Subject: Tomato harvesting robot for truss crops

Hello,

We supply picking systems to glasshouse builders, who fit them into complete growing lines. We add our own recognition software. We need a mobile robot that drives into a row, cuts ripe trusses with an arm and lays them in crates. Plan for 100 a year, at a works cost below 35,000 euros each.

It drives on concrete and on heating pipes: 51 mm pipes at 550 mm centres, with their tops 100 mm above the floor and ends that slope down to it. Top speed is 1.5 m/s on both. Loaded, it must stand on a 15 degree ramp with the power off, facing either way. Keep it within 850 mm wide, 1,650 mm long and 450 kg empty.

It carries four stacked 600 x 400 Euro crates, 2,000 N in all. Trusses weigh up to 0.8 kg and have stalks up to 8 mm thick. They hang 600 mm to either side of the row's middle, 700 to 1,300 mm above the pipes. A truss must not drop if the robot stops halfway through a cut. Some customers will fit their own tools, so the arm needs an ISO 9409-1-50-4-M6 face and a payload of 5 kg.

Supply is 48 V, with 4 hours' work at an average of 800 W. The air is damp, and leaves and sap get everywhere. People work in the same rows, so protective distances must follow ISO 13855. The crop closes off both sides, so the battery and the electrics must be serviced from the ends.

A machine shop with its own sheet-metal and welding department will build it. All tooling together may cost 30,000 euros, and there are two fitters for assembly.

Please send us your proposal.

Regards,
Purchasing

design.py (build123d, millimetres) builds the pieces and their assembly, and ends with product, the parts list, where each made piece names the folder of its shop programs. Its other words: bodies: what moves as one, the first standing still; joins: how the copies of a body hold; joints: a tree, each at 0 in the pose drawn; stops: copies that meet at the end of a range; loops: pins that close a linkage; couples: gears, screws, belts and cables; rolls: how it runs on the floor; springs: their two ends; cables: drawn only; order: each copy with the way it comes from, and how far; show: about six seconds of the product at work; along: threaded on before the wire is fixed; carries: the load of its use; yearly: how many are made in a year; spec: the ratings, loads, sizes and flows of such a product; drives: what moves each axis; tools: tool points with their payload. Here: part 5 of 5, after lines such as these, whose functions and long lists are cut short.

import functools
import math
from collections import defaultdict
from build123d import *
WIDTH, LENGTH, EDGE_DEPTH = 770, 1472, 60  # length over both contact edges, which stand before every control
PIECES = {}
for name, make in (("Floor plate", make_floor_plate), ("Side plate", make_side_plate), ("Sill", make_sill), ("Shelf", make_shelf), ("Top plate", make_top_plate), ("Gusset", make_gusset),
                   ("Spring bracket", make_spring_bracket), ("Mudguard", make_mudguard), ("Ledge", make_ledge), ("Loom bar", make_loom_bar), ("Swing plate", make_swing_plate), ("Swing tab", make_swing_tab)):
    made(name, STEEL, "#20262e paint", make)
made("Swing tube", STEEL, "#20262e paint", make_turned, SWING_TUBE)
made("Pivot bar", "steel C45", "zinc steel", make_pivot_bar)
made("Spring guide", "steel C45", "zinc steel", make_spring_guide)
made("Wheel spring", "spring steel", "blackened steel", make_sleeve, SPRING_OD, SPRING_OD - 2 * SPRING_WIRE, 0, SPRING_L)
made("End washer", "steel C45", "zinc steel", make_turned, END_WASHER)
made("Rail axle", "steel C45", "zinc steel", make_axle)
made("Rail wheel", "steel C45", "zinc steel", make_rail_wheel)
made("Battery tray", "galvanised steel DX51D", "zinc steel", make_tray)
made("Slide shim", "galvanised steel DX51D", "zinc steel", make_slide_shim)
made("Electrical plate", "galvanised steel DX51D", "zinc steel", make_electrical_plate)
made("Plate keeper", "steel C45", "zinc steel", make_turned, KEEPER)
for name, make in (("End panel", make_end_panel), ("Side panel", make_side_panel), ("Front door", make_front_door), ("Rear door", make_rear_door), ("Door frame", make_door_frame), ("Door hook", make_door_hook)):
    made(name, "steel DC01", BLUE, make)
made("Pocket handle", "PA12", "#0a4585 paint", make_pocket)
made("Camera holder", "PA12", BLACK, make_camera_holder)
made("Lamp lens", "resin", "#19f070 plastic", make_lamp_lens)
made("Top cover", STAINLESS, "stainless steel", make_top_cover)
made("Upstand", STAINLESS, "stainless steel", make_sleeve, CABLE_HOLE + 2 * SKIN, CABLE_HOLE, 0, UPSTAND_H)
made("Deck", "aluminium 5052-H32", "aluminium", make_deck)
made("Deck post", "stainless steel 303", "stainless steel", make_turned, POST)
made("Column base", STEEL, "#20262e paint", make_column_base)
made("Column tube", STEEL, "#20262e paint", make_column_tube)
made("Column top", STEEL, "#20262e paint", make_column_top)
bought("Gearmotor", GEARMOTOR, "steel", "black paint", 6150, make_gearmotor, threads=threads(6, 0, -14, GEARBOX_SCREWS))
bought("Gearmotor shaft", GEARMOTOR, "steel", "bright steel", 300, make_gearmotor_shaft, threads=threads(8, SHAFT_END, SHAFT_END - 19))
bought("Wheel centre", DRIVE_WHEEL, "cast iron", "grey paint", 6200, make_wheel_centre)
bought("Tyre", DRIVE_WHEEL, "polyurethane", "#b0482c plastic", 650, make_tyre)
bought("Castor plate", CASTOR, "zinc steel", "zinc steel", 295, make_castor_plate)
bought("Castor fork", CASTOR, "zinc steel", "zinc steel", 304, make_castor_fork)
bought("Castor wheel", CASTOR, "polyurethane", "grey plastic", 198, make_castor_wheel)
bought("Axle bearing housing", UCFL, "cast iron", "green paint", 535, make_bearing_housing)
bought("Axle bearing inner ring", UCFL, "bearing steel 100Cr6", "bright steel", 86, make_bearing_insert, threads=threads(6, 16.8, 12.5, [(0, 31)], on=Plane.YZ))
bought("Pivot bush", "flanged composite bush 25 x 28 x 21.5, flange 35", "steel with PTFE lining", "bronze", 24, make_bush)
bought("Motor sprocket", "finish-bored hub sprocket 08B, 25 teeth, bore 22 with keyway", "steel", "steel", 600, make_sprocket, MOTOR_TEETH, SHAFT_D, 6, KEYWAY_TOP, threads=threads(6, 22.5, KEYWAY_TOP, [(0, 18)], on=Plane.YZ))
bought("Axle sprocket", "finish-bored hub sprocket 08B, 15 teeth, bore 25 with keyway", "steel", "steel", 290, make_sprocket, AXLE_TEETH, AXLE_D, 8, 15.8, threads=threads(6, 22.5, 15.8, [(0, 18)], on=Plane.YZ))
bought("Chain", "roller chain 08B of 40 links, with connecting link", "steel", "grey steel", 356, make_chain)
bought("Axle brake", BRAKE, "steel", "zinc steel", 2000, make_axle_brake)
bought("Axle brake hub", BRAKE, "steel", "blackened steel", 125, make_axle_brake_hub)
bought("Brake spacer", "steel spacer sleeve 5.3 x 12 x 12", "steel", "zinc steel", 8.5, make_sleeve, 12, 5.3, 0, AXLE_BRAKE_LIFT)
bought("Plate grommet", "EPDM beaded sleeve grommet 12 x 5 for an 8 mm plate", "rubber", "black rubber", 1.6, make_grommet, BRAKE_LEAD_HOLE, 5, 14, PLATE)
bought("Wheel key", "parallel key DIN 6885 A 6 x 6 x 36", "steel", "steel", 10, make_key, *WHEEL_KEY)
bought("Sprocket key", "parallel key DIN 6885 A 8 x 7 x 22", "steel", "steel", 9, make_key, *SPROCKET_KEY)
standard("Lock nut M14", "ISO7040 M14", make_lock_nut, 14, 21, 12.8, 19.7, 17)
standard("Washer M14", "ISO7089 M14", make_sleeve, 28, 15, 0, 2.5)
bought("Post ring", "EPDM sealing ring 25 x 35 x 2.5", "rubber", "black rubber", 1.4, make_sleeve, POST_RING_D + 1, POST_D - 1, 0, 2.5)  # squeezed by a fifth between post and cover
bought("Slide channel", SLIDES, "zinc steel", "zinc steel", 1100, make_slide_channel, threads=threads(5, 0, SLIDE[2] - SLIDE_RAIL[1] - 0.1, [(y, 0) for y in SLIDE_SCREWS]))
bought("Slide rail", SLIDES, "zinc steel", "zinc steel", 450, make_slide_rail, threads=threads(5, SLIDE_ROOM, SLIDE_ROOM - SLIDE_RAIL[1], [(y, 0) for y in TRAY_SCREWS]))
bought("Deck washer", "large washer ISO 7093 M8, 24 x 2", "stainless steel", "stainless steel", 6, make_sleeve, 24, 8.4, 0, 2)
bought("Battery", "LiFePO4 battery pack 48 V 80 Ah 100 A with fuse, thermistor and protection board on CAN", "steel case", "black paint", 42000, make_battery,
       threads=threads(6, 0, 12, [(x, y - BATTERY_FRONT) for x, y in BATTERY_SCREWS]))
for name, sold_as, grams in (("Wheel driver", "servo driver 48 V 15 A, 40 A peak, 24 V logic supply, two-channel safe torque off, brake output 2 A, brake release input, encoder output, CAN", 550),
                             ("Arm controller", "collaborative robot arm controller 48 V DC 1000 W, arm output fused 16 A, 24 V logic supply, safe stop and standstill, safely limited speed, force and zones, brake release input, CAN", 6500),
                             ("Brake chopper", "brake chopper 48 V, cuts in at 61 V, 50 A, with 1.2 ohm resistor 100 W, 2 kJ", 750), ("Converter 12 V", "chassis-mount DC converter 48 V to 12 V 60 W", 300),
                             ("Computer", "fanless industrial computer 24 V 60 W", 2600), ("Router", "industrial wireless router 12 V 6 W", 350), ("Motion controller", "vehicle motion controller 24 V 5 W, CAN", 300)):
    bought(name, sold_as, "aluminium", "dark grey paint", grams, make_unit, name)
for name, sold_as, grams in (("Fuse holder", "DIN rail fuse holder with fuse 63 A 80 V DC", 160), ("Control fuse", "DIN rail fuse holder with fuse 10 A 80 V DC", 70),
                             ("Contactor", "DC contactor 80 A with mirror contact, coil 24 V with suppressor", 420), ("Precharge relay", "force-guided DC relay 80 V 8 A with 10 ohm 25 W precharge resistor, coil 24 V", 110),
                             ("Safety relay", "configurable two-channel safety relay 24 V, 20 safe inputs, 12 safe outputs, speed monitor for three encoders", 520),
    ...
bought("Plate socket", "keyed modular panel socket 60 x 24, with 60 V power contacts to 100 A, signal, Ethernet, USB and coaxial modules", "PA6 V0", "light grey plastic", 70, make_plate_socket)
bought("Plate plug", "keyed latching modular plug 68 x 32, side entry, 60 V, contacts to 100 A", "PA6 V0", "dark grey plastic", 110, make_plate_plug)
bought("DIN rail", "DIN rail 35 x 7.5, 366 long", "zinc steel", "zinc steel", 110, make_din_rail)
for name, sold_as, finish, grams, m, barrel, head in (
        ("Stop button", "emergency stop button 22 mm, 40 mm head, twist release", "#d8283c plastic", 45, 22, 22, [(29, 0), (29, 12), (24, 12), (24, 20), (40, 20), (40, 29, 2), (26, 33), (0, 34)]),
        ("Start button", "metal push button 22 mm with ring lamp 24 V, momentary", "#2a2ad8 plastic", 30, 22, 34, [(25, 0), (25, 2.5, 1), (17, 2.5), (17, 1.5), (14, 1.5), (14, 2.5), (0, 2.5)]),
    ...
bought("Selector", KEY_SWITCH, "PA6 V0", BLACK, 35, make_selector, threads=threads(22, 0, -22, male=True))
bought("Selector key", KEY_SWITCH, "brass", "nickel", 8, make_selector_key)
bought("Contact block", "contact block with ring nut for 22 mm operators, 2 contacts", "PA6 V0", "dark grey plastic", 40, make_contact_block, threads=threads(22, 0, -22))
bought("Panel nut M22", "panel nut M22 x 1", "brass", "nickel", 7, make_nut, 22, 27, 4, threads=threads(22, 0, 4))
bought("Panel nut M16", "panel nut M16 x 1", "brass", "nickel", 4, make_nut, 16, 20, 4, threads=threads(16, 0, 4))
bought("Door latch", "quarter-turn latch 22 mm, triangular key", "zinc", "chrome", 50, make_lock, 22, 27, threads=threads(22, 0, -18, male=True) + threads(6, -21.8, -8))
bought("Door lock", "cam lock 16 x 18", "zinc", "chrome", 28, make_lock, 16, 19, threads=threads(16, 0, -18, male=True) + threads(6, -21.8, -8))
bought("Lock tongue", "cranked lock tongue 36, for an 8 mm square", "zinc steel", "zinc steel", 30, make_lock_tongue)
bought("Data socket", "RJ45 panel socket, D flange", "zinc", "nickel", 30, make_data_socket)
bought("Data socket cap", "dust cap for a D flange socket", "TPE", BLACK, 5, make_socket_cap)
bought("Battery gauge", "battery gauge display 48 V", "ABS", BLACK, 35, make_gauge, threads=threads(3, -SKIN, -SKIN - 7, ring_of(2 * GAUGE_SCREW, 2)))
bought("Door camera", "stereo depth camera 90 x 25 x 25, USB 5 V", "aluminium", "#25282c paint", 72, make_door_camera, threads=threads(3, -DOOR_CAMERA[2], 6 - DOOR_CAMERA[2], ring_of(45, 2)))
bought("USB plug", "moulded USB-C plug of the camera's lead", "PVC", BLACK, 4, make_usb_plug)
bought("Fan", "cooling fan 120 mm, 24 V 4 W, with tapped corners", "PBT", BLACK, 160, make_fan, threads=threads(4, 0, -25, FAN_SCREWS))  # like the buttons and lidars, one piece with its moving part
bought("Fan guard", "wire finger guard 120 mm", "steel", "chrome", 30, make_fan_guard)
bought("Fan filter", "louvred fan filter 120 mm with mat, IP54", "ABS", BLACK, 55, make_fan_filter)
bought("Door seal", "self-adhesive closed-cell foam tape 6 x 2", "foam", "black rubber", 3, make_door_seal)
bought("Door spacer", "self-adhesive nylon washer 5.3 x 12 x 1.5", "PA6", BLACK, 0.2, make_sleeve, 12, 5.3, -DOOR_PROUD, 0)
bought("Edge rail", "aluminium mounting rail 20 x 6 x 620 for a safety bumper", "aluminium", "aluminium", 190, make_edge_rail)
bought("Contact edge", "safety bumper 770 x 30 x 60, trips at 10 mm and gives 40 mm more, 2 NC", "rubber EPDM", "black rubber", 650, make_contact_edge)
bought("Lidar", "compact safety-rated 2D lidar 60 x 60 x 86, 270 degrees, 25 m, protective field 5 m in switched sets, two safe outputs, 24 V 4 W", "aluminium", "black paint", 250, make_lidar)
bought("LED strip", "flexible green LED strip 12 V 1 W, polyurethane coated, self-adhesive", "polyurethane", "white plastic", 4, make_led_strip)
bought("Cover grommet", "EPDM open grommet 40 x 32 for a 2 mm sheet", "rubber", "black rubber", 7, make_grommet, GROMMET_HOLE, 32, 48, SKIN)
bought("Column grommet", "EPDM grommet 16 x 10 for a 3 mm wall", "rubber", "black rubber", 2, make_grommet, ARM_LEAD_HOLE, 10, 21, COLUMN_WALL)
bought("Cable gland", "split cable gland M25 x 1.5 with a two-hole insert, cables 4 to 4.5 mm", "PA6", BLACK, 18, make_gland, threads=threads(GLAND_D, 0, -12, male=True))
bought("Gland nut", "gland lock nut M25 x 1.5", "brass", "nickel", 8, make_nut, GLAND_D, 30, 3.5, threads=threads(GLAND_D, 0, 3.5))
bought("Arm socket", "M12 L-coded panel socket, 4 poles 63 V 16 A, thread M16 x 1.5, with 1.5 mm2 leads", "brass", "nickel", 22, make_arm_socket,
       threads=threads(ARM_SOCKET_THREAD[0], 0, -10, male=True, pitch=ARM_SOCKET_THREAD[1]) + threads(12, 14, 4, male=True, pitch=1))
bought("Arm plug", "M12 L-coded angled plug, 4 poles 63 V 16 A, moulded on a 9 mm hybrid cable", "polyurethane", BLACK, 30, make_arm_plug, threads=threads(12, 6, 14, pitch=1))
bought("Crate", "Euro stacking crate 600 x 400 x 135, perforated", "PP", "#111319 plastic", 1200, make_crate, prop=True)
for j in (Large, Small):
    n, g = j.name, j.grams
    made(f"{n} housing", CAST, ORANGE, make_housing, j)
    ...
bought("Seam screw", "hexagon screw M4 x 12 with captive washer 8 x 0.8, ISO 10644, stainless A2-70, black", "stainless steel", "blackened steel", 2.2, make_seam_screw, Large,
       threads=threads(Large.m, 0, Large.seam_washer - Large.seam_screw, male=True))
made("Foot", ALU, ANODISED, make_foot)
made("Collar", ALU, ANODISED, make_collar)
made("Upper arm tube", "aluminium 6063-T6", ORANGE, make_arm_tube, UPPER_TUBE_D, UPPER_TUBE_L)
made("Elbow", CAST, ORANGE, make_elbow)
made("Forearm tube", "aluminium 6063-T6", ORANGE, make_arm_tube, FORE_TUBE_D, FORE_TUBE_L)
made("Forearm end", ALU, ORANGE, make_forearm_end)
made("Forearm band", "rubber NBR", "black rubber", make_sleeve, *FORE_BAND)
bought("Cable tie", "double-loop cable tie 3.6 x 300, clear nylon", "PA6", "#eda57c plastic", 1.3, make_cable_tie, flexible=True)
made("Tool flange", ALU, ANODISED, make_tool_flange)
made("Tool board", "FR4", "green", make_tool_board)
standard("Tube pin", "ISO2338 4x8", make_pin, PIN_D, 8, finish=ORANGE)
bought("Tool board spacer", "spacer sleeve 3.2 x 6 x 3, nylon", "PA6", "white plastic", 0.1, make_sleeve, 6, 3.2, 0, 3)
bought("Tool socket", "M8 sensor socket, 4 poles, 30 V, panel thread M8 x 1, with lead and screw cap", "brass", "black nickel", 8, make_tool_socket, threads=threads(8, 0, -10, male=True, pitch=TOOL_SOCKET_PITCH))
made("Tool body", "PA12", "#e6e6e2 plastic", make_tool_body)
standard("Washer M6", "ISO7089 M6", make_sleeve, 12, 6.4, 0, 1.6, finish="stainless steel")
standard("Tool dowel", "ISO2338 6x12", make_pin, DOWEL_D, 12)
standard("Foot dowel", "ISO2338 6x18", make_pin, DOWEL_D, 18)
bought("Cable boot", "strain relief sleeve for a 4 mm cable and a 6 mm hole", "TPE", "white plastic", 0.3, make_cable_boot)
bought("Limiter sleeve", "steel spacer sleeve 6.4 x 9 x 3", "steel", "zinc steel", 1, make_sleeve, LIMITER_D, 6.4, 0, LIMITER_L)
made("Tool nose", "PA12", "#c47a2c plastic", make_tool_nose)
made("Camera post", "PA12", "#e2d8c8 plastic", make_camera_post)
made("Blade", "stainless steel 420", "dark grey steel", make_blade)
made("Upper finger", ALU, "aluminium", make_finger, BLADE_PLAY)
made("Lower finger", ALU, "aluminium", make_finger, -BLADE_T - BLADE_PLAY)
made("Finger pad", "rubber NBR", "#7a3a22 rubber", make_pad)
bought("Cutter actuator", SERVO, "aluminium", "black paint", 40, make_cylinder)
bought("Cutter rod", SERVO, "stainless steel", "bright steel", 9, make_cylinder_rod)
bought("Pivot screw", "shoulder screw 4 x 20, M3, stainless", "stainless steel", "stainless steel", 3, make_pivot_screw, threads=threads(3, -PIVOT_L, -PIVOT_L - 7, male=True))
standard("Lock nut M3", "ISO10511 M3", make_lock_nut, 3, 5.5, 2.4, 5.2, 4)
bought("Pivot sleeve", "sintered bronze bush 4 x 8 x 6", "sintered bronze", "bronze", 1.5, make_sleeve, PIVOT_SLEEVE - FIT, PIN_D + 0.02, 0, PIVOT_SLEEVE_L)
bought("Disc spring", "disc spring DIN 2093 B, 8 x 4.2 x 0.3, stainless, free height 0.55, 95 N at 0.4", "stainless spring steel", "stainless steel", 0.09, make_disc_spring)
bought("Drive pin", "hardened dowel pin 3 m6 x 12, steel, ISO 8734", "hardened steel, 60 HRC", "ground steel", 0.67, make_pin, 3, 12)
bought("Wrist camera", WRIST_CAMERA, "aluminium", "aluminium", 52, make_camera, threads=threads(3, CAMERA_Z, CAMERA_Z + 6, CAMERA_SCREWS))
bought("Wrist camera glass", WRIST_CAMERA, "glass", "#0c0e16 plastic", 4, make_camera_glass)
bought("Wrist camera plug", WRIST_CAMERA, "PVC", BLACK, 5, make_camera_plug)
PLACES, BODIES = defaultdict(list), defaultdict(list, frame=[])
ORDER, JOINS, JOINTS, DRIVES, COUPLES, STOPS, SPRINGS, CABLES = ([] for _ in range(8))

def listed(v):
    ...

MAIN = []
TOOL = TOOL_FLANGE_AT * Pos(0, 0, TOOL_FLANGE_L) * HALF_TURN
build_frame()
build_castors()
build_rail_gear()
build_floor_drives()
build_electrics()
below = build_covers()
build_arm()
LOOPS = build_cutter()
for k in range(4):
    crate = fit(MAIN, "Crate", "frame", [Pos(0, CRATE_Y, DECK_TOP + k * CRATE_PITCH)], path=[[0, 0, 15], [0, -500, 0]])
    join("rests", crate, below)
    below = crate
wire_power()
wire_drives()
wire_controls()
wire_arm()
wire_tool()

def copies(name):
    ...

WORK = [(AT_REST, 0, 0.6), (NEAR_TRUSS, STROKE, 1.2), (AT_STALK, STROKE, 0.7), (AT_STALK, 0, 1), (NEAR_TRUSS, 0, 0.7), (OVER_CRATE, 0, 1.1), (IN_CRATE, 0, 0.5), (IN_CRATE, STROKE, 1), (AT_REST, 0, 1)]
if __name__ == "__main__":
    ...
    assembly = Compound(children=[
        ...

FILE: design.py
        *copies("Door camera"),  # Door camera
        *copies("USB plug"),  # USB plug
        *copies("Fan"),  # Fan
        *copies("Fan guard"),  # Fan guard
        *copies("Fan filter"),  # Fan filter
        *copies("Door seal"),  # Door seal
        *copies("Door spacer"),  # Door spacer
        *copies("Edge rail"),  # Edge rail
        *copies("Contact edge"),  # Contact edge
        *copies("Lidar"),  # Lidar
        *copies("LED strip"),  # LED strip
        *copies("Cover grommet"),  # Cover grommet
        *copies("Column grommet"),  # Column grommet
        *copies("Cable gland"),  # Cable gland
        *copies("Gland nut"),  # Gland nut
        *copies("Arm socket"),  # Arm socket
        *copies("Arm plug"),  # Arm plug
        *copies("Crate"),  # Crate
        *copies("Large housing"),  # Large housing
        *copies("Large output flange"),  # Large output flange
        *copies("Large rotor shaft"),  # Large rotor shaft
        *copies("Large carrier"),  # Large carrier
        *copies("Large wire tube"),  # Large wire tube
        *copies("Large tube guide"),  # Large tube guide
        *copies("Large driver board"),  # Large driver board
        *copies("Large cap"),  # Large cap
        *copies("Large cap gasket"),  # Large cap gasket
        *copies("Large sliding ring"),  # Large sliding ring
        *copies("Large seam band"),  # Large seam band
        *copies("Large reducer case"),  # Large reducer case
        *copies("Large reducer output"),  # Large reducer output
        *copies("Large wave generator"),  # Large wave generator
        *copies("Large stator"),  # Large stator
        *copies("Large rotor"),  # Large rotor
        *copies("Large brake"),  # Large brake
        *copies("Large brake hub"),  # Large brake hub
        *copies("Large brake disc"),  # Large brake disc
        *copies("Large motor encoder ring"),  # Large motor encoder ring
        *copies("Large output encoder ring"),  # Large output encoder ring
        *copies("Large bus grommet"),  # Large bus grommet
        *copies("Large encoder reader"),  # Large encoder reader
        *copies("Large bearing inner ring"),  # Large bearing inner ring
        *copies("Large bearing outer ring"),  # Large bearing outer ring
        *copies("Large bearing spring"),  # Large bearing spring
        *copies("Large tube bearing inner ring"),  # Large tube bearing inner ring
        *copies("Large tube bearing outer ring"),  # Large tube bearing outer ring
        *copies("Large cap post"),  # Large cap post
        *copies("Large board spacer"),  # Large board spacer
        *copies("Small housing"),  # Small housing
        *copies("Small output flange"),  # Small output flange
        *copies("Small rotor shaft"),  # Small rotor shaft
        *copies("Small carrier"),  # Small carrier
        *copies("Small wire tube"),  # Small wire tube
        *copies("Small tube guide"),  # Small tube guide
        *copies("Small driver board"),  # Small driver board
        *copies("Small cap"),  # Small cap
        *copies("Small cap gasket"),  # Small cap gasket
        *copies("Small sliding ring"),  # Small sliding ring
        *copies("Small seam band"),  # Small seam band
        *copies("Small reducer case"),  # Small reducer case
        *copies("Small reducer output"),  # Small reducer output
        *copies("Small wave generator"),  # Small wave generator
        *copies("Small stator"),  # Small stator
        *copies("Small rotor"),  # Small rotor
        *copies("Small brake"),  # Small brake
        *copies("Small brake hub"),  # Small brake hub
        *copies("Small brake disc"),  # Small brake disc
        *copies("Small motor encoder ring"),  # Small motor encoder ring
        *copies("Small output encoder ring"),  # Small output encoder ring
        *copies("Small bus grommet"),  # Small bus grommet
        *copies("Small encoder reader"),  # Small encoder reader
        *copies("Small bearing inner ring"),  # Small bearing inner ring
        *copies("Small bearing outer ring"),  # Small bearing outer ring
        *copies("Small bearing spring"),  # Small bearing spring
        *copies("Small tube bearing inner ring"),  # Small tube bearing inner ring
        *copies("Small tube bearing outer ring"),  # Small tube bearing outer ring
        *copies("Small cap post"),  # Small cap post
        *copies("Small board spacer"),  # Small board spacer
        *copies("Seam screw"),  # Seam screw
        *copies("Foot"),  # Foot
        *copies("Collar"),  # Collar
        *copies("Upper arm tube"),  # Upper arm tube
        *copies("Elbow"),  # Elbow
        *copies("Forearm tube"),  # Forearm tube
        *copies("Forearm end"),  # Forearm end
        *copies("Forearm band"),  # Forearm band
        *copies("Cable tie"),  # Cable tie
        *copies("Tool flange"),  # Tool flange
        *copies("Tool board"),  # Tool board
        *copies("Tube pin"),  # Tube pin
        *copies("Tool board spacer"),  # Tool board spacer
        *copies("Tool socket"),  # Tool socket
        *copies("Tool body"),  # Tool body
        *copies("Washer M6"),  # Washer M6
        *copies("Tool dowel"),  # Tool dowel
        *copies("Foot dowel"),  # Foot dowel
        *copies("Cable boot"),  # Cable boot
        *copies("Limiter sleeve"),  # Limiter sleeve
        *copies("Tool nose"),  # Tool nose
        *copies("Camera post"),  # Camera post
        *copies("Blade"),  # Blade
        *copies("Upper finger"),  # Upper finger
        *copies("Lower finger"),  # Lower finger
        *copies("Finger pad"),  # Finger pad
        *copies("Cutter actuator"),  # Cutter actuator
        *copies("Cutter rod"),  # Cutter rod
        *copies("Pivot screw"),  # Pivot screw
        *copies("Lock nut M3"),  # Lock nut M3
        *copies("Pivot sleeve"),  # Pivot sleeve
        *copies("Disc spring"),  # Disc spring
        *copies("Drive pin"),  # Drive pin
        *copies("Wrist camera"),  # Wrist camera
        *copies("Wrist camera glass"),  # Wrist camera glass
        *copies("Wrist camera plug"),  # Wrist camera plug
        *copies("Hex screw M8x12"),  # Hex screw M8x12
        *copies("Cap screw M6x20"),  # Cap screw M6x20
        *copies("Hex screw M14x45"),  # Hex screw M14x45
        *copies("Set screw M6x6"),  # Set screw M6x6
        *copies("Cap screw M5x35"),  # Cap screw M5x35
        *copies("Cap screw M8x20"),  # Cap screw M8x20
        *copies("Set screw M6x8"),  # Set screw M6x8
        *copies("Cap screw M10x25"),  # Cap screw M10x25
        *copies("Cap screw M4x6"),  # Cap screw M4x6
        *copies("Button screw M4x6"),  # Button screw M4x6
        *copies("Cap screw M6x16"),  # Cap screw M6x16
        *copies("Hex screw M6x12"),  # Hex screw M6x12
        *copies("Button screw M5x10"),  # Button screw M5x10
        *copies("Button screw M6x12"),  # Button screw M6x12
        *copies("Button screw M5x16"),  # Button screw M5x16
        *copies("Button screw M4x12"),  # Button screw M4x12
        *copies("Button screw M3x6"),  # Button screw M3x6
        *copies("Button screw M3x8"),  # Button screw M3x8
        *copies("Button screw M4x10"),  # Button screw M4x10
        *copies("Button screw M4x20"),  # Button screw M4x20
        *copies("Button screw M4x8"),  # Button screw M4x8
        *copies("Cap screw M6x6"),  # Cap screw M6x6
        *copies("Button screw M8x65"),  # Button screw M8x65
        *copies("Cap screw M8x75"),  # Cap screw M8x75
        *copies("Cap screw M3x10"),  # Cap screw M3x10
        *copies("Cap screw M4x20"),  # Cap screw M4x20
        *copies("Cap screw M3x25"),  # Cap screw M3x25
        *copies("Cap screw M4x12"),  # Cap screw M4x12
        *copies("Cap screw M3x6"),  # Cap screw M3x6
        *copies("Cap screw M2x8"),  # Cap screw M2x8
        *copies("Cap screw M3x16"),  # Cap screw M3x16
        *copies("Cap screw M2.5x16"),  # Cap screw M2.5x16
        *copies("Hex screw M3x8"),  # Hex screw M3x8
        *copies("Cap screw M3x8"),  # Cap screw M3x8
        *copies("Cap screw M4x16"),  # Cap screw M4x16
        *copies("Cap screw M3x12"),  # Cap screw M3x12
        *copies("Cap screw M8x22"),  # Cap screw M8x22
        *copies("Tapping screw 2.9x13"),  # Tapping screw 2.9x13
        *copies("Tapping screw 2.9x16"),  # Tapping screw 2.9x16
    ])

product = {
    "name": "Tomato harvesting mobile robot",
    "yearly": 100,
    "pieces": {name: PIECES[name][1] for name in PIECES if PLACES[name]},
    "bodies": dict(BODIES),
    "joins": JOINS,
    "joints": JOINTS,
    "stops": STOPS,
    "loops": LOOPS,
    "couples": COUPLES,
    "springs": SPRINGS,
    "drives": DRIVES,
    "tools": [{"on": "Tool flange-1", "at": listed(TOOL.position), "payload_kg": 5}],
    "rolls": {"along": [0, 1, 0], "wheels": [["left wheel", "Tyre-1"], ["right wheel", "Tyre-2"], *[[f"castor {k} wheel", f"Castor wheel-{k}"] for k in range(1, 5)]]},
    # 48 V, 100 A: battery, isolator, 63 A fuse (16 mm2); from there through a 10 A fuse to both converters and the gauge, and through two contactors in series to the terminal block.
    #   The first contactor closes with the precharge relay, whose 10 ohms pass 5.4 A into the drivers' 6 mF; the second follows after 0.5 s. All three report back, and a welded one bars the next start.
    # Charging, 30 A (6 mm2): socket, a relay that only the charger's pilot closes, 32 A fuse, isolator, battery. The socket is dead without a charger, and with the isolator off.
    #   A plug in the socket opens its switch, and the safety relay then keeps both contactors open. The battery reports to the motion controller by CAN.
    # 48 V switched: three wheel drivers (25 A fuses; 15 A, 40 A peak; each has a motor and brake cable and an encoder cable), the arm controller (25 A fuse; 20 A), and the brake chopper,
    #   which holds this rail and the arm bus under 61 V when the contactors open or the battery is full. The rail motor's driver also opens the front axle's brake, by a lead of its own.
    # 48 V arm bus, 15 A, fused 16 A: red and black 1.5 mm2 pair with a blue and white CAN pair, from the arm controller by the plug on the foot through each hollow joint, board to board, to the tool board.
    #   Each joint's board drives its motor (three leads; large 9 A, 20 A peak; small 2 A, 7 A peak) and its brake (two leads, pulsed to 24 V), and reads both encoder rings with the reader soldered under it.
    #   Every part on the bus bears 100 V, and each board has a 1 A fuse before its regulator and brake. The tool board gives 24 V, 0.5 A to the flange's socket.
    # 24 V, 10 A, never switched: computer, motion controller, fan, safety relay with both lidars, and the logic and encoders of the wheel drivers and the arm controller.
    # 24 V switched by the safety relay, 2 A: contactor and precharge coils, and the cutter terminal, where the white cable takes the cutter's supply and the motion controller's command.
    # 12 V, 5 A: router with its antenna; sonars and lamps through the motion controller. 5 V: both cameras, by USB from the computer.
    # Emergency stop: either stop button or contact edge opens both contactors and the cutter's supply, and all brakes close. It stays so until the start button is pressed.
    # Protective stop: someone in a lidar's field makes the relay brake the wheels and take their torque off, hold the arm at a monitored standstill and cut off the cutter.
    #   The contactors stay shut and all logic stays up; 2 s after the field is clear the robot goes on by itself.
    # The relay reads the three wheel encoders and the arm controller's safe outputs, and picks one of FIELDS; there is no state without one. The base moves only with the arm parked over the deck.
    #   travel, over CREEP_SPEED: with both axles braked, a laden robot stops from TOP_SPEED on wet rails (friction 0.1) within 1.2 m of the lidar, response and bumper included; the rest of the field is for someone's approach and reach.
    #   creep, under it; turn, whenever the floor wheels differ in speed; pick, whenever the arm is not parked. The arm and the cutter work only while that field is clear.
    #   The crop hides the next aisle from the lidars, so beyond AISLE_HALF the arm controller holds the blade tips to SLOW_TOOL; it holds the arm to TOOL_FORCE everywhere.
    # Release: while that button is held after a stop, the drivers open the four wheel brakes, the cutter opens, and the arm controller feeds its bus with 24 V.
    #   Each joint's board then shorts its motor's windings and opens its brake, so that the arm only creeps and can be pushed off whoever is caught.
    # Each lead in the chassis is one cable with all its cores; the small plugs, the ties and the slack at the doors are left out
    "cables": CABLES,
    "order": ORDER + MAIN,
    "carries": [{"on": ["Deck-1"], "newtons": 2000}],
    "show": [{"move": {"roll": 300, **{f"J{k + 1}": a for k, a in enumerate(angles)}, "cutter": cutter}, "seconds": seconds} for angles, cutter, seconds in WORK],
    "spec": {"size": [WIDTH, LENGTH, None], "grams": 388000, "volts": 48, "watts": 800, "run_hours": 4, "mates": [["Tool flange-1", "PCD 50"]]},
}
